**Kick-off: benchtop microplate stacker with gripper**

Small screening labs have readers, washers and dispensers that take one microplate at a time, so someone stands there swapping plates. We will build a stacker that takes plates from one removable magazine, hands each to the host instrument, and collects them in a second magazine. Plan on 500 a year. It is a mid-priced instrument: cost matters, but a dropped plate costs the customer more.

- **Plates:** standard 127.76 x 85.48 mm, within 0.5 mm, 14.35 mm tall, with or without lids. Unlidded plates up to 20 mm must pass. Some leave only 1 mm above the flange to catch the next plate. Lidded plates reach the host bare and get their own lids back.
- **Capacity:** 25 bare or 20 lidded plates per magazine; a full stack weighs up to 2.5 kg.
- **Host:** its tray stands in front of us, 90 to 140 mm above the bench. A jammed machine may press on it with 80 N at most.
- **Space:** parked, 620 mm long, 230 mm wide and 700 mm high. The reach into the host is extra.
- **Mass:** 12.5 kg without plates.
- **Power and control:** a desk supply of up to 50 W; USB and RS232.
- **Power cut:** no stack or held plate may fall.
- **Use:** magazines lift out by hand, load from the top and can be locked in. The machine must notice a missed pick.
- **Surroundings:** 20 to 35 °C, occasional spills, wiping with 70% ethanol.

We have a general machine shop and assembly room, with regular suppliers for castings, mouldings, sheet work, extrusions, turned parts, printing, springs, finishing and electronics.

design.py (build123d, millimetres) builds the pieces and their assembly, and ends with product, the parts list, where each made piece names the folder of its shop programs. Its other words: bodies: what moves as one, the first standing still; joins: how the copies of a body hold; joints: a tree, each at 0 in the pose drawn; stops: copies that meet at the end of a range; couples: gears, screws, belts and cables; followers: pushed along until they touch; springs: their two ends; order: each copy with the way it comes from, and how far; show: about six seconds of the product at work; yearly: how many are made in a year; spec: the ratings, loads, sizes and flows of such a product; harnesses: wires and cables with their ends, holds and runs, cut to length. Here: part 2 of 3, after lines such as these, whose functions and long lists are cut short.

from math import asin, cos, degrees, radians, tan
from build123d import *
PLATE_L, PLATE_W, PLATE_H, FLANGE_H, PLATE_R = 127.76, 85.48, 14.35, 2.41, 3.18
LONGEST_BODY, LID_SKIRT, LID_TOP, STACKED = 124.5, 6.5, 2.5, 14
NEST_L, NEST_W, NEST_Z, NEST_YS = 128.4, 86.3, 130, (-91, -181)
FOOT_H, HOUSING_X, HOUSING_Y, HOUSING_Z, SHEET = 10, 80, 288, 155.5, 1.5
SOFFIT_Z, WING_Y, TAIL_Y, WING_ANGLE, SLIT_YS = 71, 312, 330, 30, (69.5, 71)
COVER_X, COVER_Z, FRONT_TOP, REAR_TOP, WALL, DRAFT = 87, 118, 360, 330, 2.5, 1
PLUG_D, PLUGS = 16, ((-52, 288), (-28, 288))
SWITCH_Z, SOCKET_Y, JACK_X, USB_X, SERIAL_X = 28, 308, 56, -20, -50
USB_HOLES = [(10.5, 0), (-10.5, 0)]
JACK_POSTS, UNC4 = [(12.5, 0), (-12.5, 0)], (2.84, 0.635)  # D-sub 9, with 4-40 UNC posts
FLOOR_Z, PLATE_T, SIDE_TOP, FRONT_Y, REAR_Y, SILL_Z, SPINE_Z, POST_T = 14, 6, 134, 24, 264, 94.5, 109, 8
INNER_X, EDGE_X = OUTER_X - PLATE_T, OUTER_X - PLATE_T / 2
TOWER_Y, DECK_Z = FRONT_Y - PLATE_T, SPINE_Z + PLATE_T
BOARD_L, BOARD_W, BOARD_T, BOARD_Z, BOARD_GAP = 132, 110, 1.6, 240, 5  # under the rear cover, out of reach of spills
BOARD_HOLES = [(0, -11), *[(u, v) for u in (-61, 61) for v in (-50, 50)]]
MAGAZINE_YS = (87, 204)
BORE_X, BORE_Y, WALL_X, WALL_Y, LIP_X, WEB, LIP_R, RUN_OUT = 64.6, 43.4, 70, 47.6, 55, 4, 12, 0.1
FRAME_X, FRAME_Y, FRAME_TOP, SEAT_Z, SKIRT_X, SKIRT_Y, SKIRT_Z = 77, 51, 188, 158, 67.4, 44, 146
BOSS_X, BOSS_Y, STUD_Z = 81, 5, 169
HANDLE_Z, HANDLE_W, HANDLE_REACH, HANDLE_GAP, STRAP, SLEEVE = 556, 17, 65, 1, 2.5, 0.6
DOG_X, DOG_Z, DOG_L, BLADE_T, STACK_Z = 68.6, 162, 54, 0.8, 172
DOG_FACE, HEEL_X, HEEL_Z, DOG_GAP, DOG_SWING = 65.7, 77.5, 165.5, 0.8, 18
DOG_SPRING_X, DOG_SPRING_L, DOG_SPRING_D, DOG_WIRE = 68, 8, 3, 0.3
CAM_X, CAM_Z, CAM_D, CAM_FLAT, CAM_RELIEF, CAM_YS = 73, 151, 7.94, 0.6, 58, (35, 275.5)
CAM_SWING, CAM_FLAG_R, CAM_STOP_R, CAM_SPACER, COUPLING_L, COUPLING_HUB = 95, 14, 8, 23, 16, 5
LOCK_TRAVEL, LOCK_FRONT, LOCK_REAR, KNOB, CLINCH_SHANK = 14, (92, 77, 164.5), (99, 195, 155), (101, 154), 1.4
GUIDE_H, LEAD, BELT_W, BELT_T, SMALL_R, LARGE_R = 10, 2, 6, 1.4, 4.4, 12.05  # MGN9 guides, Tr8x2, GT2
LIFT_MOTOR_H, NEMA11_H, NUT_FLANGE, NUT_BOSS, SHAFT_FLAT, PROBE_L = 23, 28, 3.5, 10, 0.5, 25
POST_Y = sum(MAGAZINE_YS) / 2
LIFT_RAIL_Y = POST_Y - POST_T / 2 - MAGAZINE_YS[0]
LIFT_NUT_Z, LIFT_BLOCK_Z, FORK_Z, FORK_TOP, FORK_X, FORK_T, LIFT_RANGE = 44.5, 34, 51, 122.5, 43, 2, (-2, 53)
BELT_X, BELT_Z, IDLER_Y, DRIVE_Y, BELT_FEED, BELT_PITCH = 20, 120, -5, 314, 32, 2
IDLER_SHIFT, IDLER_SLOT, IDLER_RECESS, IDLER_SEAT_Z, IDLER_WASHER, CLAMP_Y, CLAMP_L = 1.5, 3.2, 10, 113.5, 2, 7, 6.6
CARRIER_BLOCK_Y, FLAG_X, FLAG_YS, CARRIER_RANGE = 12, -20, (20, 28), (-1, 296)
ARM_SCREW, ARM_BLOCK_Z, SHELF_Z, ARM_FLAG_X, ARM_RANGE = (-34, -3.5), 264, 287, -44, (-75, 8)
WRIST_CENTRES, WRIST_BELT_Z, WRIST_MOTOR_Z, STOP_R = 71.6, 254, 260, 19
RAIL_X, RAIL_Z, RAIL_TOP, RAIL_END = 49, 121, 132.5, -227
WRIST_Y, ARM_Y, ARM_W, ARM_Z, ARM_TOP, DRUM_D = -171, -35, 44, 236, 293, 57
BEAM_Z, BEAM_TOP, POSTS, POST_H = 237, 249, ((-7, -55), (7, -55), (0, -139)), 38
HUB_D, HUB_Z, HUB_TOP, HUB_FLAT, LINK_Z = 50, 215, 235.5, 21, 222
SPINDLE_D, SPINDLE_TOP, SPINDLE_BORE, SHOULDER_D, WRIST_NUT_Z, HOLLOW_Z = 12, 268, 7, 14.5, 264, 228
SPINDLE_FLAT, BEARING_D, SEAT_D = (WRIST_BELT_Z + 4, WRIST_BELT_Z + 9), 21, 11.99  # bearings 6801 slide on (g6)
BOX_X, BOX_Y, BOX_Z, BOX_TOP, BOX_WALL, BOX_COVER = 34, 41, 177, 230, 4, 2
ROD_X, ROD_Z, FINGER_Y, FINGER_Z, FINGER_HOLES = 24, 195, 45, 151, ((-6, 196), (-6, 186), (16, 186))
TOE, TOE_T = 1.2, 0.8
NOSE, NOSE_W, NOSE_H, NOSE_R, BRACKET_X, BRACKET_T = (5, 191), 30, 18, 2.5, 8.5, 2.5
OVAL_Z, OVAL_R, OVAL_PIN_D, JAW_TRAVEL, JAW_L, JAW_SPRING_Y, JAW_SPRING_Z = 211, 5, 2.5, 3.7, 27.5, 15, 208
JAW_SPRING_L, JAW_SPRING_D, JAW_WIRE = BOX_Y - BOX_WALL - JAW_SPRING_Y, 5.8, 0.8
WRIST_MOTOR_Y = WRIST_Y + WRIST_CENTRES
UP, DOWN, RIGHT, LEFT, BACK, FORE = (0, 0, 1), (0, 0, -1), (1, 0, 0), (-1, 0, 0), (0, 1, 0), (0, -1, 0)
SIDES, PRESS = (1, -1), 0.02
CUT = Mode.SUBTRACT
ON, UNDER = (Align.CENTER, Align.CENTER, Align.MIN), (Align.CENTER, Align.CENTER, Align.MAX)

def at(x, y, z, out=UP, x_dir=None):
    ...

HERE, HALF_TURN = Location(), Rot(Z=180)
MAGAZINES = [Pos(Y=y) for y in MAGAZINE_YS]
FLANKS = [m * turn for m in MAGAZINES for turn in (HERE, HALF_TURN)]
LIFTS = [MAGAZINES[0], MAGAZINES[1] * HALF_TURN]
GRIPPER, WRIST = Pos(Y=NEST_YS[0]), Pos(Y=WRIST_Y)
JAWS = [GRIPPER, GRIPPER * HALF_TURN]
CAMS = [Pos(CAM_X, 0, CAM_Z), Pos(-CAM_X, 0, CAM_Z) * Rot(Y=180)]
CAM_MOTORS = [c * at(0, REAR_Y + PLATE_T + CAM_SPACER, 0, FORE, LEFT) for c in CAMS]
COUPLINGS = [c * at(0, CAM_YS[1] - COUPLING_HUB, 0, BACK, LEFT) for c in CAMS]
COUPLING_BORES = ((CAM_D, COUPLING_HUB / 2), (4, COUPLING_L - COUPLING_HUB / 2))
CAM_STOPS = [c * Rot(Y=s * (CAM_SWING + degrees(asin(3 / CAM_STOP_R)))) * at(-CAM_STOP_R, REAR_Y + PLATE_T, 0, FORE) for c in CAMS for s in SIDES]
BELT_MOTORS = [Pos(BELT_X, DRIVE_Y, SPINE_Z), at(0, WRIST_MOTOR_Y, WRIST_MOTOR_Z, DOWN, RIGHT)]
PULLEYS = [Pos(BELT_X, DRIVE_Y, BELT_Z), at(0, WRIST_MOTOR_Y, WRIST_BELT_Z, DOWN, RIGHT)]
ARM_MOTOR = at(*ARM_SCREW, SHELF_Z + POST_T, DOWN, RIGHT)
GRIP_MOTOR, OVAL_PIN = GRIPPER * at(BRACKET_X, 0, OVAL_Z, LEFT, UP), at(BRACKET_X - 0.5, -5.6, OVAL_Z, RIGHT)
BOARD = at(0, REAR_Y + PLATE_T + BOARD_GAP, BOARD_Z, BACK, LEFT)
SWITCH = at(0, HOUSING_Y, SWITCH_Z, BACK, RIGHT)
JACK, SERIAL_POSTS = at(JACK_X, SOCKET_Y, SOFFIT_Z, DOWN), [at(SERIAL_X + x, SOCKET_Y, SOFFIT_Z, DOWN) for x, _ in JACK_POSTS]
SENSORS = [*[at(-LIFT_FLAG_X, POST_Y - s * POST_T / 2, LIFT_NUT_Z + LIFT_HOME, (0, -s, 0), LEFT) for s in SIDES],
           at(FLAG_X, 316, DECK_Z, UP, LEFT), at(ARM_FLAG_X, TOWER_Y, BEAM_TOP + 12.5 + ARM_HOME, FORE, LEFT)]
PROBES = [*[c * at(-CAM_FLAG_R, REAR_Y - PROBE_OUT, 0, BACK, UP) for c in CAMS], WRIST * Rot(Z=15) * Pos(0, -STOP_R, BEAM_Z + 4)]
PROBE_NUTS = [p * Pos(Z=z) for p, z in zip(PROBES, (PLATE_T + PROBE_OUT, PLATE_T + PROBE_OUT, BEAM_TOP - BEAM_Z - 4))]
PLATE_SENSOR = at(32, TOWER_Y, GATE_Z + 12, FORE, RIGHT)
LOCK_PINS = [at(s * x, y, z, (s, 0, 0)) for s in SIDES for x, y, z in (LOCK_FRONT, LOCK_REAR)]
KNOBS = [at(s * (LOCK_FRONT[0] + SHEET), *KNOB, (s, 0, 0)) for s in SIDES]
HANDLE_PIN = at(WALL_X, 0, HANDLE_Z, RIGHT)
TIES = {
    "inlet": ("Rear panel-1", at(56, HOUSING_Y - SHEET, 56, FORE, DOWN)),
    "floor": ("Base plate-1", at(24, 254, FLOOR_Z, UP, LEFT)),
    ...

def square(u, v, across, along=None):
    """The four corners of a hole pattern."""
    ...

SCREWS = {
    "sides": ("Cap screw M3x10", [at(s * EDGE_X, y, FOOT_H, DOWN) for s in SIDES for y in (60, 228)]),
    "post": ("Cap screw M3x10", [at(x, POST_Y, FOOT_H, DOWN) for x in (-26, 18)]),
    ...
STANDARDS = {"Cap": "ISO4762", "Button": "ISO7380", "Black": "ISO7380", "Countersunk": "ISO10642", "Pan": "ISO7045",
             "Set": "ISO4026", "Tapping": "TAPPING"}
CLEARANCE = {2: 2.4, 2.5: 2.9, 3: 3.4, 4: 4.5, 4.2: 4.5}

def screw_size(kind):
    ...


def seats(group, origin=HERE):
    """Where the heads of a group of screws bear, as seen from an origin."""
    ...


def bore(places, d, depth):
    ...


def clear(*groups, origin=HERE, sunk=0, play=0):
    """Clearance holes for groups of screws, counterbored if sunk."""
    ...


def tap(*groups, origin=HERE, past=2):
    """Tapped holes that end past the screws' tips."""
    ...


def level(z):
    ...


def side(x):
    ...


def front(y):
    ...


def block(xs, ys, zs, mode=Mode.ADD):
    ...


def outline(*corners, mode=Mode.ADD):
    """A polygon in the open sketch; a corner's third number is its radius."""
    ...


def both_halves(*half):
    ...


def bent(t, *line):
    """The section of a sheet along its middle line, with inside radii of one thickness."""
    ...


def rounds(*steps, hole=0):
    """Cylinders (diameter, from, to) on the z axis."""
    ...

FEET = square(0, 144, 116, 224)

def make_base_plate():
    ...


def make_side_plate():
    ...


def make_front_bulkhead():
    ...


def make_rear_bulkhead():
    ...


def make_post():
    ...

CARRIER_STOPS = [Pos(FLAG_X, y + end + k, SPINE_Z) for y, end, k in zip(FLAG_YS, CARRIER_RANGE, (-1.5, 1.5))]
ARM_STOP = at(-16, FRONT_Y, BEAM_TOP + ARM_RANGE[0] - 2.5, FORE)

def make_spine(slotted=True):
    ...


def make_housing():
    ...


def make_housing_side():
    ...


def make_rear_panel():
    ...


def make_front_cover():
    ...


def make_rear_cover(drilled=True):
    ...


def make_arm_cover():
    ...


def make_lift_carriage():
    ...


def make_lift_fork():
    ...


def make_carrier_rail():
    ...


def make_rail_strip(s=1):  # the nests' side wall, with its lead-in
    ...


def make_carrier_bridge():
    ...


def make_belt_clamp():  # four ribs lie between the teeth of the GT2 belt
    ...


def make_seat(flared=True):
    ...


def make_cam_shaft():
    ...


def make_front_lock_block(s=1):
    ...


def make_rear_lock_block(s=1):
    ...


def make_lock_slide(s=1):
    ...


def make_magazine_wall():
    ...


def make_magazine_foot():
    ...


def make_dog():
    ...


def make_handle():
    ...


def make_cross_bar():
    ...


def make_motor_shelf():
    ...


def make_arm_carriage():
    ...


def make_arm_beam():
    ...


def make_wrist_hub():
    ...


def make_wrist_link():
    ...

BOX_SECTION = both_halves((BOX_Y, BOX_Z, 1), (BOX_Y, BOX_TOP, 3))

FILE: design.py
BOX_HOLLOW = both_halves((BOX_Y - BOX_WALL, BOX_Z + BOX_WALL, 0.5), (BOX_Y - BOX_WALL, LINK_Z - 4, 0.5),
                         (BOX_Y - 11, LINK_Z - 4, 0.5), (BOX_Y - 11, BOX_TOP - BOX_WALL, 0.5))


def make_gripper_body():
    with BuildPart() as p:
        with BuildSketch(Plane.YZ):
            outline(*BOX_SECTION)
            outline(*BOX_HOLLOW, mode=CUT)
        extrude(amount=BOX_X, both=True)
        for s in SIDES:  # windows for the jaws
            with BuildSketch(front(-s * BOX_Y)), Locations((s * NOSE[0], NOSE[1])):
                RectangleRounded(NOSE_W + 1, NOSE_H + 1, NOSE_R)
            extrude(amount=BOX_WALL, both=True, mode=CUT)
            bore([at(s * ROD_X, BOX_Y, ROD_Z, BACK)], 4 - PRESS, 2 * BOX_Y)
        bore([at(0, -BOX_Y, LINK_Z, FORE)], 6, 12)
        clear("link", "bracket", origin=GRIPPER)
        tap("box covers", origin=GRIPPER)
    return p.part


def make_gripper_cover():
    with BuildPart() as p:
        with BuildSketch(side(BOX_X)):
            outline(*both_halves((BOX_Y - 1, BOX_Z, 1), (BOX_Y - 1, BOX_TOP - 1.5, 6)))
        extrude(amount=BOX_COVER)
        clear("box covers", origin=GRIPPER)
    return p.part


def make_motor_bracket():
    x, z = BRACKET_X - BRACKET_T / 2, BOX_TOP - BOX_WALL - BRACKET_T / 2
    with BuildPart() as p:
        with BuildSketch(Plane.XZ):
            bent(BRACKET_T, (-33, z), (x, z), (x, OVAL_Z - 8))
        extrude(amount=19, both=True)
        block((-33, -23), (-28, 28), (z - BRACKET_T / 2, z + BRACKET_T / 2))
        bore([at(BRACKET_X, 0, OVAL_Z, RIGHT)], 8.3, BRACKET_T)
        block((0, BRACKET_X), (-7.5, OVAL_PIN_D / 2), (OVAL_Z - 8, OVAL_Z + OVAL_PIN_D / 2), CUT)  # stops the cam's pin at open and shut
        tap("bracket", "grip motor", origin=GRIPPER)
    return p.part


def make_jaw():
    heel = -OVAL_R - JAW_TRAVEL
    low, high = NOSE[1] - NOSE_H / 2, NOSE[1] + NOSE_H / 2
    with BuildPart() as p:
        with BuildSketch(front(heel)):
            outline(*both_halves((ROD_X + 5, low, 2), (ROD_X + 5, high, 2), (4.8, high, 4.3), (4.8, OVAL_Z + 5, 1)))
        extrude(amount=JAW_L)
        with BuildSketch(front(heel)), Locations(NOSE):
            RectangleRounded(NOSE_W, NOSE_H, NOSE_R)
        extrude(amount=FINGER_Y + heel)
        for s, d in zip(SIDES, (4.1, 4.3)):  # one rod guides; the other bore leaves the acetal room to grow
            bore([at(s * ROD_X, heel, ROD_Z, BACK)], d, JAW_L)
        bore([at(0, -JAW_SPRING_Y, JAW_SPRING_Z, BACK)], 6.2, JAW_L)
        tap("finger", origin=JAWS[0])
    return p.part


def make_gripper_cam():
    with BuildPart() as p:
        with BuildSketch(Plane.YZ), Locations((0, OVAL_Z)):
            SlotCenterToCenter(2 * JAW_TRAVEL, 2 * OVAL_R)
            Circle(2, mode=CUT)
        extrude(amount=3.5, both=True)
        bore([(0, 0, OVAL_Z + OVAL_R)], 3, OVAL_R)
        bore([OVAL_PIN], OVAL_PIN_D - PRESS, 12)
    return p.part


def finger(corners, blank):
    """Its toes go under a plate in a nest, or pinch a lid, or the wall of a plate that stands on one."""
    with BuildPart() as p:
        with BuildSketch(front(TOE - FINGER_Y)):
            outline(*corners)
            with Locations(*FINGER_HOLES):
                Circle(CLEARANCE[3] / 2, mode=CUT)
        extrude(amount=blank or SHEET + TOE)
        if not blank:
            block((-BOX_X, BOX_X), (-FINGER_Y, 0), (FINGER_Z + TOE_T, BOX_TOP), CUT)
    return p.part


def make_front_finger(blank=0):
    return finger([(-4, FINGER_Z, 1), (4, FINGER_Z, 1), (22, 180, 2), (22, 193, 2), (11, 194, 7), (9, 205, 2), (-16, 205, 2), (-16, 178, 2)], blank)


def make_rear_finger(blank=0):
    return finger(both_halves((22, FINGER_Z + 8, 1), (22, FINGER_Z, 1), (31, FINGER_Z, 1), (31, 175, 6), (21, 175, 1), (21, 201, 2)), blank)


def make_board():
    with BuildPart() as p:
        Box(BOARD_L, BOARD_W, BOARD_T, align=ON)
        bore([(u, v, BOARD_T) for u, v in BOARD_HOLES], 3.2, BOARD_T)
    return p.part


# ---- Springs and bought parts

def make_round(*steps, hole=0):
    with BuildPart() as p:
        rounds(*steps, hole=hole)
    return p.part


def make_dog_spring():
    return make_round((DOG_SPRING_D, 0, DOG_SPRING_L), hole=DOG_SPRING_D - 2 * DOG_WIRE)


def make_jaw_spring():
    return make_round((JAW_SPRING_D, 0, JAW_SPRING_L), hole=JAW_SPRING_D - 2 * JAW_WIRE)


def socket(z, flats, depth):
    hexagon = Wire.make_polygon([Vector(flats / 2 / cos(radians(30)), 0, z).rotate(Axis.Z, a) for a in range(0, 360, 60)])
    extrude(Face(hexagon), depth, dir=DOWN, mode=CUT)


def make_screw(kind):
    (d, length), head = screw_size(kind), kind.split()[0]
    with BuildPart() as p:
        rounds((d, -length, 0))
        if head == "Cap":
            rounds(({2: 3.8, 2.5: 4.5, 3: 5.5, 4: 7}[d], 0, d))
            socket(d, 0.8 * d, 0.55 * d)
        elif head == "Countersunk":
            Cone(d / 2, 1.12 * d, 0.62 * d, align=UNDER)
            socket(0, 2, 1.3)
        elif head == "Set":
            socket(0, d / 2, d / 2)
        else:
            r, h = (4, 3.1) if head in ("Pan", "Tapping") else (0.95 * d, 0.55 * d)
            with BuildSketch(Plane.XZ):
                outline((0, 0), (r, 0), (r, h, 0.8 * h), (0, h))
            revolve(axis=Axis.Z)
            if head in ("Pan", "Tapping"):
                block((-2, 2), (-0.5, 0.5), (1, h), CUT)
                block((-0.5, 0.5), (-2, 2), (1, h), CUT)
            else:
                socket(h, 0.65 * d, 0.35 * d)
    return p.part


def make_shoulder_screw(d, thread, shoulder, head):
    with BuildPart() as p:
        rounds((d, -thread, 0), (d + 1, 0, shoulder), (head, shoulder, shoulder + 2.5))
        fillet(p.edges().sort_by(Axis.Z)[-1], 1.2)
        socket(shoulder + 2.5, 2.5, 1.8)
    return p.part


def make_stepper(size, height, pilot, pattern, thread, shaft, rear=False):
    """A square motor, with its face on z = 0."""
    with BuildPart() as p:
        Box(size, size, height, align=UNDER)
        chamfer(p.edges().filter_by(Axis.Z), size / 16)
        rounds((pilot[0], 0, pilot[1]))
        bore([(0, 0, pilot[1])], shaft + 0.05, pilot[1] + 15)
        bore([at(x, y, -height, DOWN) if rear else at(x, y, 0) for x, y in square(0, 0, pattern)], thread, 5)
    return p.part


def make_shaft(d, length):
    with BuildPart() as p:
        rounds((d, -15, length))
        block((d / 2 - SHAFT_FLAT, d), (-d, d), (3, length), CUT)
    return p.part


def make_gear_motor():
    with BuildPart() as p:
        with BuildSketch():
            SlotCenterToCenter(28, 7, rotation=90)
        extrude(amount=-1.5)
        rounds((20, -22, 0), (8, 0, 1.5))
        bore([(0, 0, 1.5)], 4.05, 16.5)
        bore([(0, s * 14, 0) for s in SIDES], 2.9, 2)
    return p.part


def make_coupling():
    with BuildPart() as p:
        rounds((15, 0, COUPLING_L))
        for d, z in COUPLING_BORES:
            bore([(0, 0, z + COUPLING_HUB / 2)], d, COUPLING_HUB)
            bore([at(7.5, 0, z, RIGHT)], 3, 7.5)
    return p.part


def rail_section(play=0):
    x = 4.5 + play
    return both_halves((x, 0), (x, 3.5), (x - 1, 4.5), (x, 5.5), (x, 6.5 + play))


def make_guide_rail(length):  # MGN9
    with BuildPart() as p:
        with BuildSketch(Plane.XZ):
            outline(*rail_section())
        extrude(amount=length / 2, both=True)
        with Locations((0, 0, 6.5)), GridLocations(0, 20, 1, (length + 10) // 20):
            CounterBoreHole(1.75, 3, 3.5)
    return p.part


def make_guide_block(length, pitch):  # MGN9
    with BuildPart() as p:
        with BuildSketch(Plane.XZ):
            outline(*both_halves((10, 2), (10, GUIDE_H)))
            outline(*rail_section(0.03), mode=CUT)
        extrude(amount=length / 2, both=True)
        bore([(x, y, GUIDE_H) for x, y in square(0, 0, 15, pitch)], 3, 3)
    return p.part


def make_lead_nut():
    with BuildPart() as p:
        rounds((22, -NUT_FLANGE, 0), (10, 0, NUT_BOSS), hole=8)
        bore([(0, s * 8, 0) for s in SIDES], 3, NUT_FLANGE)
    return p.part


def make_pulley(r, hub, hole):  # GT2, about the belt's middle
    with BuildPart() as p:
        rounds((2 * r + 4.2, -4.3, -3.5), (2 * r, -3.5, 3.5), (2 * r + 4.2, 3.5, 4.3), (hub, 4.3, 10), hole=hole)
        if hole == SPINDLE_D:
            rounds((SHOULDER_D, -5, 0), hole=hole)
        bore([at(hub / 2, 0, 7, RIGHT)], 3, hub / 2)
    return p.part


def make_belt(r0, r1, centres):
    lean = (r0 - r1) / centres
    across = (1 - lean**2) ** 0.5
    with BuildPart() as p:
        for more, mode in ((BELT_T, Mode.ADD), (0, CUT)):
            with BuildSketch():
                ends = ((r0 + more, 0), (r1 + more, centres))
                outline(*both_halves(*[(r * across, y + r * lean) for r, y in ends]))
                for r, y in ends:
                    with Locations((0, y)):
                        Circle(r)
            extrude(amount=BELT_W / 2, both=True, mode=mode)
    return p.part


def make_sensor():
    with BuildPart() as p:
        Box(13, 6, 9, align=ON)
        block((0, 13.5), (-3, 3), (0, 1.5))
        block((-2, 2), (-3, 3), (2.5, 9), CUT)
        bore([(10, 0, 1.5)], 3.2, 2)
    return p.part


def make_plate_sensor():
    with BuildPart() as p:
        Box(18, 12, 7, align=ON)
        bore([at(s * 4, -6, 3.5, FORE) for s in SIDES], 5, 0.5)
        bore([(s * 5, 2, 7) for s in SIDES], 3.2, 7)
    return p.part


def make_switch():
    with BuildPart() as p:
        Box(21, 15, 2, align=ON)
        Box(19, 12.7, 11, align=UNDER)
        block((-10, 10), (-2, 2), (-3, -SHEET))
        block((-8.5, 8.5), (-5.1, 5.1), (-4, 2), CUT)
        for s in SIDES:
            block((s * 3.1, s * 3.9), (-2.4, 2.4), (-17, -11))
        Cylinder(1.05, 12, rotation=(90, 0, 0), mode=CUT)
    return p.part


def make_rocker():
    with BuildPart() as p:
        with BuildSketch(Plane.XZ):
            outline((-7.5, -1), (7.5, -1), (6.5, 5), (0, 3), (-7.5, 2.2))
        extrude(amount=5, both=True)
        Cylinder(1, 11.8, rotation=(90, 0, 0))
    return p.part


def make_usb_socket():
    with BuildPart() as p:
        Box(14, 13, 14, align=ON)
        block((-13.5, 13.5), (-4, 4), (SHEET, 5))
        Box(8.5, 7.8, 16, mode=CUT)
        bore([(x, y, 5) for x, y in USB_HOLES], 2.5, 5)
    return p.part


def make_serial_socket():
    with BuildPart() as p:
        Box(31, 12.5, 4, align=ON)
        with BuildSketch(level(-6)):
            outline(*both_halves((7.5, -4.2, 2), (8.7, 4.2, 2)))
        extrude(amount=14)
        bore([(x, y, 4) for x, y in JACK_POSTS], UNC4[0], 4)
    return p.part


def make_standoff(d, flats, height, depth):
    with BuildPart() as p:
        with BuildSketch():
            RegularPolygon(flats / 2, 6, major_radius=False, rotation=30)
        extrude(amount=height)
        rounds((d, -6, 0))
        bore([(0, 0, height)], d, depth)
    return p.part


def make_nut(d, flats, height):
    with BuildPart() as p:
        with BuildSketch():
            RegularPolygon(flats / 2, 6, major_radius=False)
            Circle(d / 2, mode=CUT)
        extrude(amount=height)
    return p.part


def make_rubber_foot():
    with BuildPart() as p:
        rounds((20, 0, FOOT_H), (4, FOOT_H, FLOOR_Z + 2))
        fillet(p.edges().sort_by(Axis.Z)[0], 3)
        bore([at(0, 10, FOOT_H / 2 + 0.5, BACK)], 4, 20)
    return p.part


def make_sleeve():
    with BuildPart() as p:
        with BuildSketch(Plane.YZ):
            RectangleRounded(STRAP + 2 * SLEEVE, HANDLE_W + 2 * SLEEVE, SLEEVE)
            Rectangle(STRAP - 0.1, HANDLE_W - 0.1, mode=CUT)
        extrude(amount=8.5, both=True)
    return p.part


def make_tie_mount():
    with BuildPart() as p:
        Box(12.5, 12.5, 1, align=ON)
        Box(7, 5, 3.2, align=ON)
        block((-1.6, 1.6), (-3, 3), (1, 2.3), CUT)
    return p.part


def make_microplate():  # SBS plate, 384 wells
    with BuildPart() as p:
        for length, width, z, mode in ((PLATE_L, PLATE_W, FLANGE_H, Mode.ADD), (123.8, 81.5, PLATE_H, Mode.ADD), (121, 78.5, 1.5, CUT)):
            with BuildSketch():
                RectangleRounded(length, width, PLATE_R)
            extrude(amount=z, mode=mode)
    well = Pos(Z=PLATE_H) * Box(3.6, 3.6, 11.5, align=UNDER)
    return p.part - GridLocations(4.5, 4.5, 24, 16) * well


def make_lid():
    with BuildPart() as p:
        with BuildSketch(level(-LID_SKIRT)):
            RectangleRounded(127, 85, 4)
        extrude(amount=LID_SKIRT + LID_TOP)
        with BuildSketch():
            RectangleRounded(124.6, 82.3, 3)
        extrude(amount=-LID_SKIRT, mode=CUT)
        block((-59, 59), (-38, 38), (0, LID_TOP - 1.2), CUT)
    return p.part


def screws_of(kind):
    screw = make_screw(kind)
    return [seat * screw for group in SCREWS if SCREWS[group][0] == kind for seat in seats(group)]


def copies(places, piece):
    return [place * piece for place in places]


PLATES = [Pos(0, y, NEST_Z) for y in NEST_YS] + [MAGAZINES[0] * Pos(Z=STACK_Z + k * (PLATE_H + LID_TOP)) for k in range(STACKED)]

if __name__ == "__main__":
    assembly = Compound(children=[
        HERE * make_base_plate(),  # Base plate
        *copies([HERE, Pos(X=-2 * EDGE_X)], make_side_plate()),  # Side plate
        HERE * make_front_bulkhead(),  # Front bulkhead
        HERE * make_rear_bulkhead(),  # Rear bulkhead
        HERE * make_post(),  # Post
        HERE * make_spine(),  # Spine
        HERE * make_housing(),  # Housing
        HERE * make_housing_side(),  # Housing side
        HERE * make_rear_panel(),  # Rear panel
        HERE * make_front_cover(),  # Front cover
        HERE * make_rear_cover(),  # Rear cover
        HERE * make_arm_cover(),  # Arm cover
        *copies(LIFTS, make_lift_carriage()),  # Lift carriage
        *copies(LIFTS, make_lift_fork()),  # Lift fork
        *copies([HERE, Pos(X=-RAIL_X - NEST_L / 2)], make_carrier_rail()),  # Carrier rail
        HERE * make_rail_strip(1),  # Rail strip right
        HERE * make_rail_strip(-1),  # Rail strip left
        HERE * make_carrier_bridge(),  # Carrier bridge
        HERE * make_belt_clamp(),  # Belt clamp
        *copies(FLANKS, make_seat()),  # Magazine seat
        *copies(CAMS, make_cam_shaft()),  # Cam shaft
        HERE * make_front_lock_block(1),  # Front lock block right
        HERE * make_front_lock_block(-1),  # Front lock block left
        HERE * make_rear_lock_block(1),  # Rear lock block right
        HERE * make_rear_lock_block(-1),  # Rear lock block left
        HERE * make_lock_slide(1),  # Lock slide right
        HERE * make_lock_slide(-1),  # Lock slide left
        *copies(FLANKS, make_magazine_wall()),  # Magazine wall
        *copies(MAGAZINES, make_magazine_foot()),  # Magazine foot
        *copies(FLANKS, make_dog()),  # Dog
        *copies([f * at(DOG_SPRING_X, 0, STUD_Z, RIGHT) for f in FLANKS], make_dog_spring()),  # Dog spring
        *copies(MAGAZINES, make_handle()),  # Handle
        *copies(MAGAZINES, make_cross_bar()),  # Cross bar
        HERE * make_motor_shelf(),  # Motor shelf
        HERE * make_arm_carriage(),  # Arm carriage
        HERE * make_arm_beam(),  # Arm beam
        WRIST * make_wrist_hub(),  # Wrist hub
        GRIPPER * make_wrist_link(),  # Wrist link
        GRIPPER * make_gripper_body(),  # Gripper body
        *copies([GRIPPER, GRIPPER * Pos(X=-2 * BOX_X - BOX_COVER)], make_gripper_cover()),  # Gripper cover
        GRIPPER * make_motor_bracket(),  # Motor bracket
        *copies(JAWS, make_jaw()),  # Jaw
        *copies([j * at(0, -JAW_SPRING_Y, JAW_SPRING_Z, FORE) for j in JAWS], make_jaw_spring()),  # Jaw spring
        GRIPPER * make_gripper_cam(),  # Gripper cam
        JAWS[0] * make_front_finger(),  # Front finger
        JAWS[1] * make_rear_finger(),  # Rear finger
        BOARD * make_board(),  # Control board
        *copies([o * Pos(Z=FLOOR_Z + LIFT_MOTOR_H) for o in LIFTS], make_stepper(42, LIFT_MOTOR_H, (22, 2), 31, 3, 8, rear=True)),  # Lift motor
        *copies([o * Pos(Z=FLOOR_Z + LIFT_MOTOR_H) for o in LIFTS], make_round((8, -15, 70))),  # Lift lead screw
        ARM_MOTOR * make_stepper(42, LIFT_MOTOR_H, (22, 2), 31, 3, 8),  # Arm motor
        ARM_MOTOR * make_round((8, -15, 130)),  # Arm lead screw
        *copies(BELT_MOTORS, make_stepper(28, NEMA11_H, (22, 1.5), 23, 2.5, 5)),  # Belt motor
        *copies(BELT_MOTORS, make_shaft(5, 20)),  # Belt motor shaft
        *copies(CAM_MOTORS, make_gear_motor()),  # Cam motor
        *copies(CAM_MOTORS, make_shaft(4, 11.5)),  # Cam motor shaft
        *copies([m * Pos(Y=s * 14) for m in CAM_MOTORS for s in SIDES], make_round((5, 0, CAM_SPACER), hole=2.7)),  # Cam motor spacer
        *copies(COUPLINGS, make_coupling()),  # Cam coupling
        GRIP_MOTOR * make_gear_motor(),  # Gripper motor
        GRIP_MOTOR * make_shaft(4, 11.5),  # Gripper motor shaft
        *copies([*[o * Pos(Z=LIFT_NUT_Z) for o in LIFTS], Pos(*ARM_SCREW, BEAM_TOP) * Rot(Z=90)], make_lead_nut()),  # Lead nut
        *copies([o * at(0, LIFT_RAIL_Y, 62, FORE, RIGHT) for o in LIFTS], make_guide_rail(92)),  # Lift guide
        Pos(0, 159, DECK_Z) * make_guide_rail(338),  # Carrier guide
        at(0, TOWER_Y, 230, FORE, RIGHT) * make_guide_rail(130),  # Arm guide
        *copies([o * at(0, LIFT_RAIL_Y, LIFT_BLOCK_Z, FORE, RIGHT) for o in LIFTS], make_guide_block(29, 10)),  # Guide block
        *copies([at(0, TOWER_Y, ARM_BLOCK_Z, FORE, RIGHT), Pos(0, CARRIER_BLOCK_Y, DECK_Z)], make_guide_block(40, 16)),  # Long guide block
        *copies(PULLEYS, make_pulley(SMALL_R, 13, 5)),  # Motor pulley
        Pos(0, WRIST_Y, WRIST_BELT_Z) * Rot(Z=90) * make_pulley(LARGE_R, 20, SPINDLE_D),  # Wrist pulley
        Pos(BELT_X, IDLER_Y, BELT_Z) * make_round((13, -4.3, -3.5), (2 * SMALL_R, -3.5, 3.5), (13, 3.5, 4.3), hole=4.05),  # Idler
        Pos(BELT_X, IDLER_Y, BELT_Z) * make_round((4, -4.5, 4.5), hole=3.02),  # Idler inner ring
        *copies([at(BELT_X, IDLER_Y, IDLER_SEAT_Z), at(BELT_X, IDLER_Y, SPINE_Z, DOWN)], make_round((8, 0, IDLER_WASHER), hole=3.1)),  # Idler washer
        at(BELT_X, IDLER_Y, SPINE_Z - IDLER_WASHER, DOWN, RIGHT) * make_nut(3, 5.5, 2.4),  # Idler nut
        Pos(BELT_X, IDLER_Y, BELT_Z) * make_belt(SMALL_R, SMALL_R, DRIVE_Y - IDLER_Y),  # Carrier belt
        Pos(0, WRIST_Y, WRIST_BELT_Z) * make_belt(LARGE_R, SMALL_R, WRIST_CENTRES),  # Wrist belt
        *copies([Pos(0, WRIST_Y, z) for z in (BEAM_Z, BEAM_TOP - 5)], make_round((BEARING_D, 0, 5), hole=15)),  # Bearing outer ring
        *copies([Pos(0, WRIST_Y, z) for z in (BEAM_Z, BEAM_TOP - 5)], make_round((14.9, 0, 5), hole=SPINDLE_D)),  # Bearing inner ring
        WRIST * make_round((SHOULDER_D, BEAM_Z + 5, BEAM_TOP - 5), hole=SPINDLE_D + 0.1),  # Bearing spacer
        WRIST * Pos(Z=WRIST_NUT_Z) * make_nut(SPINDLE_D, 16, 3),  # Wrist nut
        *copies(CARRIER_STOPS + CAM_STOPS, make_round((3, 0, 12))),  # Stop pin
        Pos(0, WRIST_Y - STOP_R, HUB_TOP - 7.5) * make_round((4, 0, 12)),  # Wrist stop pin
        GRIPPER * OVAL_PIN * Pos(Z=-10) * make_round((OVAL_PIN_D, 0, 10)),  # Cam stop pin
        ARM_STOP * make_round((5, 0, 20)),  # Arm stop pin
        *copies([f * at(DOG_X, s * FRAME_Y, DOG_Z, (0, -s, 0)) for f in FLANKS for s in SIDES], make_round((3, 0, 32))),  # Dog pin
        *copies([GRIPPER * at(s * ROD_X, 0, ROD_Z, BACK) for s in SIDES], make_round((4, -BOX_Y, BOX_Y))),  # Guide rod
        *copies([f * HANDLE_PIN for f in FLANKS], make_shoulder_screw(4, WEB, 4, 10)),  # Handle screw
        *copies([f * HANDLE_PIN for f in FLANKS], make_round((10, 0, HANDLE_GAP), hole=5.3)),  # Handle washer
        *copies([m * Pos(s * 53, STRAP / 2 - HANDLE_REACH, HANDLE_Z) for m in MAGAZINES for s in SIDES], make_sleeve()),  # Handle sleeve
        *copies(LOCK_PINS, make_shoulder_screw(4, 6, 2, 10)),  # Lock screw
        *copies([p * Pos(Z=SHEET) for p in LOCK_PINS], make_round((10, 0, 0.5), hole=5.3)),  # Wave washer
        *copies([k * Pos(Z=CLINCH_SHANK - SHEET) for k in KNOBS], make_shoulder_screw(4, 4, 6, 8)),  # Lock knob
        *copies([k * Pos(Z=-SHEET) * Rot(X=180) for k in KNOBS], make_round((5.4, -CLINCH_SHANK, 0), (7.9, 0, 2), hole=4)),  # Clinch nut
        *copies([Pos(x, y, BEAM_TOP) for x, y in POSTS], make_standoff(3, 5.5, POST_H, 8)),  # Cover post
        *copies([Pos(x, y) for x, y in square(0, WRIST_MOTOR_Y, 23)], make_round((5, BEAM_TOP, WRIST_MOTOR_Z), hole=2.7)),  # Motor spacer
        *copies([BOARD * Pos(u, v) for u, v in BOARD_HOLES], make_round((6, -BOARD_GAP, 0), hole=3.2)),  # Board spacer
        *copies([Pos(x, y) for x, y in FEET], make_rubber_foot()),  # Rubber foot
        *copies([*[Pos(x, REAR_Y, REAR_TOP) * Rot(X=-DRAFT) * Pos(Y=y - REAR_Y) for x, y in PLUGS], at(0, WRIST_Y, HUB_Z, DOWN)],
                make_round((19, 0, 1.2), (PLUG_D + 0.08, -4, 0))),  # Hole plug
        WRIST * Pos(Z=SPINDLE_TOP) * make_round((SPINDLE_BORE + 0.08, -6, 0), (10, 0, 1), hole=6),  # Spindle grommet
        GRIPPER * at(0, 11 - BOX_Y, LINK_Z, BACK) * make_round((6.08, -30, 0), (8, 0, 0.6), hole=5),  # Link grommet
        *copies(SENSORS, make_sensor()),  # Home sensor
        *copies(PROBES, make_round((5, 0, PROBE_L))),  # Proximity sensor
        *copies(PROBE_NUTS, make_nut(5, 7, 2.5)),  # Sensor nut
        PLATE_SENSOR * make_plate_sensor(),  # Plate sensor
        SWITCH * make_switch(),  # Power switch
        SWITCH * make_rocker(),  # Rocker
        JACK * make_round((6.5, -13, -9), (11, -9, -SHEET), (8, -SHEET, 9), hole=5.6),  # Power jack
        JACK * make_nut(8, 11, 2),  # Jack nut
        Pos(USB_X, SOCKET_Y, SOFFIT_Z) * make_usb_socket(),  # USB socket
        Pos(SERIAL_X, SOCKET_Y, SOFFIT_Z + SHEET) * make_serial_socket(),  # Serial socket
        *copies(SERIAL_POSTS, make_standoff(UNC4[0], 4.75, 4.8, 4)),  # Jack post
        *copies([place for _, place in TIES.values()], make_tie_mount()),  # Tie mount
        *copies(PLATES, make_microplate()),  # Microplate

        *copies([p * Pos(Z=PLATE_H) for p in PLATES[:1] + PLATES[2:]], make_lid()),  # Plate lid
        *screws_of("Black screw M3x8"),  # Black screw M3x8
        *screws_of("Button screw M2.5x10"),  # Button screw M2.5x10
        *screws_of("Button screw M2.5x4"),  # Button screw M2.5x4
        *screws_of("Button screw M2.5x8"),  # Button screw M2.5x8
        *screws_of("Button screw M3x5"),  # Button screw M3x5
        *screws_of("Button screw M3x6"),  # Button screw M3x6
        *screws_of("Button screw M3x12"),  # Button screw M3x12
        *screws_of("Button screw M3x16"),  # Button screw M3x16
        *screws_of("Button screw M3x25"),  # Button screw M3x25
        *screws_of("Button screw M3x35"),  # Button screw M3x35
        *screws_of("Cap screw M2.5x20"),  # Cap screw M2.5x20
        *screws_of("Cap screw M2.5x30"),  # Cap screw M2.5x30
        *screws_of("Cap screw M3x8"),  # Cap screw M3x8
        *screws_of("Cap screw M3x10"),  # Cap screw M3x10
        *screws_of("Cap screw M3x12"),  # Cap screw M3x12
        *screws_of("Cap screw M3x16"),  # Cap screw M3x16
        *screws_of("Cap screw M3x20"),  # Cap screw M3x20
        *screws_of("Cap screw M4x5"),  # Cap screw M4x5
        *screws_of("Cap screw M4x16"),  # Cap screw M4x16
        *screws_of("Cap screw steel M3x16"),  # Cap screw steel M3x16
        *screws_of("Countersunk screw M3x8"),  # Countersunk screw M3x8
        *screws_of("Countersunk screw M3x12"),  # Countersunk screw M3x12
        *screws_of("Countersunk screw M3x20"),  # Countersunk screw M3x20
        *screws_of("Pan screw M4x6"),  # Pan screw M4x6
        *screws_of("Set screw M3x3"),  # Set screw M3x3
        *screws_of("Set screw M3x4"),  # Set screw M3x4
        *screws_of("Set screw M3x6"),  # Set screw M3x6
        *screws_of("Set screw M4x8"),  # Set screw M4x8
        *screws_of("Tapping screw 4.2x16"),  # Tapping screw 4.2x16
    ])


# ---- The product

def each(piece, *numbers):
    return [f"{piece}-{n}" for n in numbers]


def first(*pieces):
    return [f"{piece}-1" for piece in pieces]


def screws(*groups, of=None):
    """The copies' names in groups of screws; "of" picks the n-th origins."""
    found = []
    for group in groups:
        kind, places = SCREWS[group][:2]
        before = sum(len(seats(g)) for g in list(SCREWS)[:list(SCREWS).index(group)] if SCREWS[g][0] == kind)
        found += [f"{kind}-{before + k + 1}" for k in range(len(seats(group))) if not of or k // len(places) + 1 in of]
    return found


def put(names, way=UP, travel=30):
    return {"put": [names] if isinstance(names, str) else names, "from": way, "travel": travel}


def drive(*groups, of=None, via=(), spare=1):
    """Steps that put groups of screws in, one for each way that they point."""
    steps = []
    for group in groups:
        ways = {}
        for name, seat in zip(screws(group), seats(group)):
            if name in screws(group, of=of):
                ways.setdefault(tuple(round(c) for c in Plane(seat).z_dir), []).append(name)
        out = screw_size(SCREWS[group][0])[1] + spare
        steps += [{"put": names, "path": [tuple(out * c for c in way), *via]} for way, names in ways.items()]
    return steps


def thread(d, pitch, start, end, male=False):
    return {"male": male, "d": d, "pitch": pitch, "from": start, "to": end}


def stud(d, pitch, z0, z1):
    return [thread(d, pitch, (0, 0, z0), (0, 0, z1), True)]


def tapped(d, pitch, places, z0, z1):
    return [thread(d, pitch, (x, y, z0), (x, y, z1)) for x, y in places]


def bought(name, finish="steel", grams=None, **more):
    return {"bought": name, "finish": finish, **({"grams": grams} if grams else {}), **more}


def joint(name, kind, on, place, axis, span=None, **more):
    return {"name": name, "type": kind, "on": on, "moves": name, "at": place, "axis": axis, **({"range": span} if span else {}), **more}


def point(origin, *xyz):
    return tuple((origin * Pos(*xyz)).position)


def turns(mm, feed=LEAD):
    """The motor's degrees for a travel."""
    return mm * 360 / feed


BLACK, SILVER = "#1c1c1e anodised", "#c4c5c8 paint"
MADE = {
    ("aluminium 6061-T6", BLACK): [
        "Base plate", "Side plate", "Front bulkhead", "Rear bulkhead", "Post", "Spine", "Lift carriage", "Carrier rail",
        "Carrier bridge", "Belt clamp", "Front lock block right", "Front lock block left", "Rear lock block right", "Rear lock block left",
        "Magazine foot", "Motor shelf", "Arm carriage", "Arm beam", "Wrist hub", "Wrist link"],
    ("aluminium 5052-H32", BLACK): ["Lift fork", "Rail strip right", "Rail strip left", "Handle", "Cross bar", "Gripper cover"],
    ("aluminium 5052-H32", "#353436 paint"): ["Housing", "Housing side", "Rear panel"],
    ("aluminium 6063-T6", BLACK): ["Magazine wall", "Gripper body"],
    ("ABS", SILVER): ["Front cover", "Rear cover", "Arm cover"],
    ("acetal (POM)", "black plastic"): ["Magazine seat"],
    ("acetal (POM)", "white plastic"): ["Jaw"],
    ("stainless steel 303", "stainless steel"): ["Cam shaft"],
    ("stainless steel 303", "blackened steel"): ["Dog"],
    ("stainless steel 304", "blackened steel"): ["Lock slide right", "Lock slide left"],
    ("stainless steel 304", "stainless steel"): ["Motor bracket", "Front finger", "Rear finger", "Dog spring", "Jaw spring"],
    ("brass C360", "brass"): ["Gripper cam"],
    ("FR4", "green plastic"): ["Control board"],
}
# The motors' 24 V is the supply of their current-chopping drivers
LIFT_MOTOR = "stepper motor NEMA 17 x 23, 24 V 4 W, 130 N mm, rear holes, lead screw Tr8x2 x 70"
ARM_STEPPER = "stepper motor NEMA 17 x 23, 24 V 4 W, 130 N mm, lead screw Tr8x2 x 130"
BELT_MOTOR = "stepper motor NEMA 11 x 28, 24 V 3 W, 50 N mm"
GEAR_MOTOR = "geared stepper motor 20 mm, 24 V 1.5 W, 200 N mm"
IDLER = "idler pulley GT2, 16 teeth, with ball bearings, bore 3"
PIECES = {
    **{name: {"folder": name.lower().replace(" ", "_"), "material": material, "finish": finish}
       for (material, finish), names in MADE.items() for name in names},
    **{kind: bought(f"{STANDARDS[kind.split()[0]]} {kind.split()[-1]}",
                    "blackened steel" if kind.startswith(("Black", "Pan", "Tapping", "Cap screw steel")) else "stainless steel")
       for kind, *_ in SCREWS.values()},
    "Lift motor": bought(LIFT_MOTOR, BLACK, 140, threads=tapped(3, 0.5, square(0, 0, 31), -LIFT_MOTOR_H, 5 - LIFT_MOTOR_H)),
    "Lift lead screw": bought(LIFT_MOTOR, grams=30, threads=stud(8, LEAD, 2, 70)),
    "Arm motor": bought(ARM_STEPPER, BLACK, 140, threads=tapped(3, 0.5, square(0, 0, 31), 0, -5)),
    "Arm lead screw": bought(ARM_STEPPER, grams=45, threads=stud(8, LEAD, 2, 130)),
    "Belt motor": bought(BELT_MOTOR, BLACK, 90, threads=tapped(2.5, 0.45, square(0, 0, 23), 0, -5)),
    "Belt motor shaft": bought(BELT_MOTOR, grams=5),
    "Cam motor": bought(GEAR_MOTOR, grams=30),
    "Cam motor shaft": bought(GEAR_MOTOR, grams=3),
    "Cam motor spacer": bought("spacer 5 x 2.7 x 23", "aluminium", 0.9),
    "Cam coupling": bought("Oldham coupling 15 x 16, bores 4 and 7.94", "aluminium", 6,
                           threads=[thread(3, 0.5, (7.5, 0, z), (d / 2, 0, z)) for d, z in COUPLING_BORES]),
    "Gripper motor": bought(GEAR_MOTOR, grams=30),
    "Gripper motor shaft": bought(GEAR_MOTOR, grams=3),
    "Lead nut": bought("flanged lead nut Tr8x2", "brass", 12,
                       threads=tapped(8, LEAD, [(0, 0)], -NUT_FLANGE, NUT_BOSS) + tapped(3, 0.5, [(0, 8), (0, -8)], 0, -NUT_FLANGE)),
    "Lift guide": bought("linear ball guide rail MGN9 x 92", grams=35),
    "Carrier guide": bought("stainless linear ball guide rail MGN9 x 338", "stainless steel", 128),
    "Arm guide": bought("linear ball guide rail MGN9 x 130", grams=50),
    "Guide block": bought("linear ball guide block MGN9C", grams=16, threads=tapped(3, 0.5, square(0, 0, 15, 10), GUIDE_H, GUIDE_H - 3)),
    "Long guide block": bought("linear ball guide block MGN9H", grams=26, threads=tapped(3, 0.5, square(0, 0, 15, 16), GUIDE_H, GUIDE_H - 3)),
    "Motor pulley": bought("timing pulley GT2, 16 teeth, bore 5", "aluminium", 4, threads=[thread(3, 0.5, (6.5, 0, 7), (2.5, 0, 7))]),
    "Wrist pulley": bought("timing pulley GT2, 40 teeth, bore 12", "aluminium", 12, threads=[thread(3, 0.5, (10, 0, 7), (6, 0, 7))]),
    "Idler": bought(IDLER, "aluminium", 4),
    "Idler inner ring": bought(IDLER),
    "Idler washer": bought("hardened washer 8 x 3.1 x 2"),
    "Idler nut": bought("ISO4032 M3", "stainless steel"),
    "Carrier belt": bought("timing belt GT2 x 6, 670 long", "black rubber", 6, material="rubber"),
    "Wrist belt": bought("timing belt GT2 x 6, 200 long", "black rubber", 2, material="rubber"),
    "Bearing outer ring": bought("BEARING 6801"),
    "Bearing inner ring": bought("BEARING 6801"),
    "Bearing spacer": bought("ground spacer ring 14.5 x 12.1 x 2"),  # picked to take the play out of the pair
    "Wrist nut": bought("thin hexagon nut M12 x 1, 16 x 3", threads=tapped(SPINDLE_D, 1, [(0, 0)], 0, 3)),
    "Stop pin": bought("ISO2338 3x12"),
    "Arm stop pin": bought("ISO2338 5x20"),
    "Wrist stop pin": bought("ISO2338 4x12"),
    "Cam stop pin": bought("ISO2338 2.5x10"),
    "Dog pin": bought("hardened stainless dowel pin 3 m6 x 32, ISO 8734 C1", "stainless steel"),
    "Guide rod": bought("ground stainless shaft 4 m6 x 82", "stainless steel"),
    "Handle screw": bought("shoulder screw 5 x 4, M4", "blackened steel", threads=stud(4, 0.7, 0, -WEB)),
    "Handle washer": bought("NYLON M5", "black plastic"),
    "Handle sleeve": bought("heat-shrink sleeve 19 x 17", "#29292b plastic", 0.5, material="TPE", flexible=True),
    "Lock screw": bought("shoulder screw 5 x 2, M4", "stainless steel", threads=stud(4, 0.7, 0, -6)),
    "Wave washer": bought("wave washer 10 x 5.3 x 0.12, 10 N", "stainless steel", 0.1),
    "Lock knob": bought("shoulder screw 5 x 6, M4", "stainless steel", threads=stud(4, 0.7, 0, -4)),
    "Clinch nut": bought("self-clinching nut M4, hardened, for stainless sheet", "stainless steel", threads=tapped(4, 0.7, [(0, 0)], 2, -CLINCH_SHANK)),
    "Cover post": bought("hexagon standoff M3 x 38, male and female", "aluminium", 3,
                         threads=stud(3, 0.5, 0, -6) + tapped(3, 0.5, [(0, 0)], POST_H, POST_H - 8)),
    "Motor spacer": bought("spacer 5 x 2.7 x 11", "aluminium", 0.4),
    "Board spacer": bought("spacer 6 x 3.2 x 5", "aluminium", 0.3),
    "Rubber foot": bought("rubber foot 20 x 10 with M4 stud", "black rubber", 6, threads=stud(4, 0.7, FOOT_H, FLOOR_Z + 2)),
    "Hole plug": bought("ribbed hole plug 16", "black plastic", 1, material="LDPE"),
    "Spindle grommet": bought("ribbed nylon cable bush 7 x 6 x 6", "white plastic", 0.2, material="PA6"),
    "Link grommet": bought("ribbed nylon cable bush 6 x 5 x 30", "white plastic", 0.3, material="PA6"),
    "Home sensor": bought("slotted optical sensor 3.3 V with leads", "black plastic", 2),
    "Proximity sensor": bought("inductive proximity sensor M5 x 25, 24 V, NPN, range 1.5, with leads", "stainless steel", 4, threads=stud(5, 0.5, 0, PROBE_L)),
    "Sensor nut": bought("thin hexagon nut M5 x 0.5, 7 x 2.5", "stainless steel", threads=tapped(5, 0.5, [(0, 0)], 0, 2.5)),
    "Plate sensor": bought("reflective optical sensor for clear ware, range 5 to 25, 3.3 V, with leads", "black plastic", 3),
    "Power switch": bought("rocker switch 21 x 15, 6 A, 4 N", "black plastic", 4),
    "Rocker": bought("rocker switch 21 x 15, 6 A, 4 N", "black plastic", 1),
    "Power jack": bought("locking DC panel socket 5.5 x 2.1 with threaded barrel M8 x 1", grams=6, threads=stud(8, 1, -SHEET, 9)),
    "Jack nut": bought("thin hexagon nut M8 x 1, 11 x 2", threads=tapped(8, 1, [(0, 0)], 0, 2)),
    "USB socket": bought("USB-B flanged panel socket with leads", grams=6, threads=tapped(2.5, 0.45, USB_HOLES, SHEET, 5)),
    "Serial socket": bought("D-sub 9 panel socket", grams=8, threads=tapped(*UNC4, JACK_POSTS, 0, 4)),
    "Jack post": bought("hexagon standoff 4-40 UNC x 4.8 for D-sub, male and female", grams=0.7,
                        threads=stud(*UNC4, 0, -6) + tapped(*UNC4, [(0, 0)], 4.8, 0.8)),
    "Tie mount": bought("self-adhesive cable tie mount 12.5 x 12.5", "black plastic", 0.3, material="PA6"),
    "Microplate": bought("SBS microplate, 384 wells", "clear", 55, material="PS", prop=True),
    "Plate lid": bought("SBS microplate lid", "clear", 18, material="PS", prop=True),
}

ENDS = (("front", 1), ("rear", 2))
HANDS = (("right", 1), ("left", 2))
MOUNTS = {name: f"Tie mount-{n}" for n, name in enumerate(TIES, 1)}
STACK = [name for k in range(STACKED) for name in (f"Microplate-{k + 3}", f"Plate lid-{k + 2}")]
BODIES = {
    "frame": [],
    "carrier": [*each("Carrier rail", 1, 2), *first("Rail strip right", "Rail strip left", "Carrier bridge", "Belt clamp"), "Long guide block-2",
                *screws("bridge", "belt clamp", "rails", "ears", "strips")],
    "carrier drive": ["Belt motor shaft-1", "Motor pulley-1", *screws("pulley", of=[1])],
    "idler": ["Idler-1"],
    "arm drive": ["Arm lead screw-1"],
    "arm": [*first("Arm carriage", "Arm beam", "Arm cover", "Long guide block", "Wrist belt"), "Lead nut-3", "Belt motor-2",
            *each("Bearing outer ring", 1, 2), *each("Cover post", 1, 2, 3), *each("Motor spacer", 1, 2, 3, 4), "Proximity sensor-3", "Sensor nut-3",
            MOUNTS["carriage"], MOUNTS["beam"], MOUNTS["motor"], *screws("arm block", "arm nut", "beam", "wrist motor", "arm cover")],
    "wrist drive": ["Belt motor shaft-2", "Motor pulley-2", *screws("pulley", of=[2])],
    "wrist": [*first("Wrist hub", "Wrist link", "Wrist pulley", "Bearing spacer", "Wrist nut", "Gripper body", "Motor bracket", "Gripper motor"),
              "Wrist stop pin-1", "Hole plug-3", *each("Bearing inner ring", 1, 2), *each("Gripper cover", 1, 2), *each("Guide rod", 1, 2),
              *first("Spindle grommet", "Link grommet"), MOUNTS["gripper"], *screws("wrist pulley", "link", "box covers", "bracket", "grip motor")],
    "grip drive": ["Gripper motor shaft-1", "Gripper cam-1", "Cam stop pin-1", *screws("grip cam")],
    "rocker": ["Rocker-1"],
    "plate": ["Microplate-1"],
    "waiting plate": ["Microplate-2"],
    "lid": ["Plate lid-1"],
    "stack": STACK[:-2],
    "top plate": STACK[-2:],
}
LIES, SWUNG = {"comes_out": True, "lifts_off": True, "holds_by": "hand"}, {"wrist drive": 225}
JOINTS = [
    joint("carrier drive", "hinge", "frame", (BELT_X, DRIVE_Y, BELT_Z), UP, [turns(mm, BELT_FEED) for mm in CARRIER_RANGE]),
    joint("idler", "hinge", "frame", (BELT_X, IDLER_Y, BELT_Z), UP),
    joint("carrier", "slide", "frame", (0, CARRIER_BLOCK_Y, BELT_Z), BACK, CARRIER_RANGE),
    joint("arm drive", "hinge", "frame", (*ARM_SCREW, SHELF_Z), DOWN, [turns(mm) for mm in ARM_RANGE],
          after={"carrier drive": turns(280, BELT_FEED)}),
    joint("arm", "slide", "frame", (0, TOWER_Y - 5, ARM_BLOCK_Z), UP, ARM_RANGE),
    joint("wrist drive", "hinge", "arm", (0, WRIST_MOTOR_Y, WRIST_BELT_Z), UP, (0, 450)),
    joint("wrist", "hinge", "arm", (0, WRIST_Y, BEAM_Z), UP, (0, 180)),
    joint("grip drive", "hinge", "wrist", (0, NEST_YS[0], OVAL_Z), RIGHT, (0, 90)),
    joint("rocker", "hinge", "frame", (0, HOUSING_Y, SWITCH_Z), DOWN, (0, 20), holds_by=["Rocker-1", "Power switch-1"]),
    joint("plate", "slide", "carrier", (0, NEST_YS[0], NEST_Z), UP, (0, 45), after=SWUNG, **LIES),
    joint("waiting plate", "slide", "carrier", (0, NEST_YS[1], NEST_Z), UP, (0, 15), **LIES),
    joint("lid", "slide", "plate", (0, NEST_YS[0], NEST_Z + PLATE_H), UP, (0, 40), after=SWUNG, **LIES),
]
STOPS = [("carrier", CARRIER_RANGE[0], "Carrier bridge-1", "Stop pin-1"), ("carrier", CARRIER_RANGE[1], "Carrier bridge-1", "Stop pin-2"),
         ("arm", ARM_RANGE[0], "Arm carriage-1", "Arm stop pin-1"), ("arm", ARM_RANGE[1], "Arm carriage-1", "Motor shelf-1"),
         ("wrist", 0, "Wrist stop pin-1", "Arm beam-1"), ("wrist", 180, "Wrist stop pin-1", "Arm beam-1"),
         ("grip drive", 0, "Cam stop pin-1", "Motor bracket-1"), ("grip drive", 90, "Cam stop pin-1", "Motor bracket-1")]
COUPLES = [
    {"follows": "idler", "drive": "carrier drive", "between": ["Idler-1", "Motor pulley-1"], "belt": "Carrier belt-1"},
    {"follows": "carrier", "drive": "carrier drive", "ratio": BELT_FEED / 360, "between": ["Carrier bridge-1", "Motor pulley-1"], "belt": "Carrier belt-1"},
    {"follows": "arm", "drive": "arm drive", "ratio": LEAD / 360, "between": ["Lead nut-3", "Arm lead screw-1"]},
    {"follows": "wrist", "drive": "wrist drive", "ratio": 16 / 40, "between": ["Wrist pulley-1", "Motor pulley-2"], "belt": "Wrist belt-1"},
]
FOLLOWERS, SPRINGS = [], []
for (end, n), y, swing in zip(ENDS, MAGAZINE_YS, (163, 213)):
    lift, magazine, handle, jaw, pair = f"{end} lift", f"{end} magazine", f"{end} handle", f"{end} jaw", (2 * n - 1, 2 * n)
    BODIES |= {
        f"{lift} drive": [f"Lift lead screw-{n}"],
        lift: [f"Lift carriage-{n}", f"Lift fork-{n}", f"Lead nut-{n}", f"Guide block-{n}", *screws("lift block", "lift nut", "fork", of=[n])],
        magazine: [f"Magazine foot-{n}", f"Cross bar-{n}", *each("Dog pin", *range(4 * n - 3, 4 * n + 1)),
                   *[f"{piece}-{k}" for piece in ("Magazine wall", "Dog spring", "Handle screw", "Handle washer") for k in pair],
                   *screws("wall", "stud", of=pair), *screws("cross bar", of=[n])],
        handle: [f"Handle-{n}", *each("Handle sleeve", *pair)],
        jaw: [f"Jaw-{n}", f"{end.title()} finger-1", *screws("finger", of=[n])],
    }
    BODIES["wrist"].append(f"Jaw spring-{n}")
    JOINTS += [
        joint(f"{lift} drive", "hinge", "frame", (0, y, LIFT_NUT_Z), DOWN, [turns(mm) for mm in LIFT_RANGE]),
        joint(lift, "slide", "frame", point(LIFTS[n - 1], 0, LIFT_RAIL_Y - 5, LIFT_BLOCK_Z), UP, LIFT_RANGE),
        joint(magazine, "slide", "frame", (0, y, SEAT_Z), UP, (0, 15), after={handle: 90}, comes_out=True, lifts_off=True),
        joint(handle, "hinge", magazine, (0, y, HANDLE_Z), LEFT, (0, swing), holds_by="hand"),
        joint(jaw, "slide", "wrist", point(JAWS[n - 1], 0, -21, ROD_Z), (BACK, FORE)[n - 1], (0, JAW_TRAVEL)),
    ]
    STOPS += [(lift, LIFT_RANGE[0], f"Lead nut-{n}", f"Lift motor-{n}"), (lift, LIFT_RANGE[1], screws("fork", of=[n])[0], "Spine-1"),
              (magazine, 0, f"Magazine foot-{n}", f"Magazine seat-{2 * n}"), (handle, 0, f"Handle sleeve-{2 * n}", f"Cross bar-{n}")]
    COUPLES.append({"follows": lift, "drive": f"{lift} drive", "ratio": LEAD / 360, "between": [f"Lead nut-{n}", f"Lift lead screw-{n}"]})
    FOLLOWERS.append({"joint": jaw, "between": [f"Jaw-{n}", "Gripper cam-1"], "toward": 1})
    SPRINGS.append({"copy": f"Jaw spring-{n}", "from": [jaw, point(JAWS[n - 1], 0, -JAW_SPRING_Y, JAW_SPRING_Z)],
                    "to": ["wrist", point(JAWS[n - 1], 0, BOX_WALL - BOX_Y, JAW_SPRING_Z)]})
    for (hand, cam), k, axis in zip(HANDS, pair, (BACK, FORE)):
        dog, flank = f"{end} {hand} dog", FLANKS[k - 1]
        BODIES[dog] = [f"Dog-{k}", *screws("dog", of=[k])]
        JOINTS.append(joint(dog, "hinge", magazine, point(flank, DOG_X, 0, DOG_Z), axis, (0, DOG_SWING)))
        STOPS.append((dog, 0, screws("dog", of=[k])[0], f"Magazine foot-{n}"))
        FOLLOWERS.append({"joint": dog, "between": [f"Dog-{k}", f"Cam shaft-{cam}"], "toward": -1})
        SPRINGS.append({"copy": f"Dog spring-{k}", "from": [dog, point(flank, DOG_SPRING_X, 0, STUD_Z)],
                        "to": [magazine, point(flank, DOG_SPRING_X + DOG_SPRING_L, 0, STUD_Z)]})
JOINTS += [joint("stack", "slide", "front magazine", (0, MAGAZINE_YS[0], STACK_Z), UP, (0, 470), loose=True),
           joint("top plate", "slide", "stack", point(PLATES[-1], 0, 0, 0), UP, (0, 220), loose=True)]
for (hand, n), s in zip(HANDS, SIDES):
    cam, lock = f"{hand} cam", f"{hand} lock"
    BODIES[cam] = [f"Cam shaft-{n}", f"Cam coupling-{n}", f"Cam motor shaft-{n}", *screws("cam flag", "shaft hub", "motor hub", of=[n])]
    BODIES[lock] = [f"Lock slide {hand}-1", f"Lock knob-{n}", f"Clinch nut-{n}"]
    JOINTS += [joint(cam, "hinge", "frame", (s * CAM_X, POST_Y, CAM_Z), BACK, (-CAM_SWING, CAM_SWING)),
               joint(lock, "slide", "frame", point(LOCK_PINS[2 * n - 1], 0, 0, 0), FORE, (0, LOCK_TRAVEL),
                     holds_by=[f"Wave washer-{2 * n}", f"Lock slide {hand}-1"])]
    STOPS += [(cam, k * CAM_SWING, screws("cam flag")[n - 1], f"Stop pin-{pin}") for k, pin in zip(SIDES, (2 * n + 1, 2 * n + 2))]
    STOPS += [(lock, mm, f"Lock slide {hand}-1", f"Lock screw-{2 * n}") for mm in (0, LOCK_TRAVEL)]

# Screws that turn, or that a moving piece rubs on, are set with thread locker
LOCKED = [
    *zip(screws("dog"), each("Dog", 1, 1, 2, 2, 3, 3, 4, 4)), *zip(each("Handle screw", 1, 2, 3, 4), each("Magazine wall", 1, 2, 3, 4)),
    *zip(screws("pulley", "cam flag"), each("Motor pulley", 1, 2) + each("Cam shaft", 1, 2)),
    *zip(screws("shaft hub", "motor hub"), each("Cam coupling", 1, 2, 1, 2)),
    *zip(screws("wrist pulley", "grip cam"), first("Wrist pulley", "Gripper cam")), ("Wrist nut-1", "Wrist hub-1"),
    *zip(each("Lock screw", 1, 2, 3, 4), [f"{end.title()} lock block {hand}-1" for hand, _ in HANDS for end, _ in ENDS]),
]
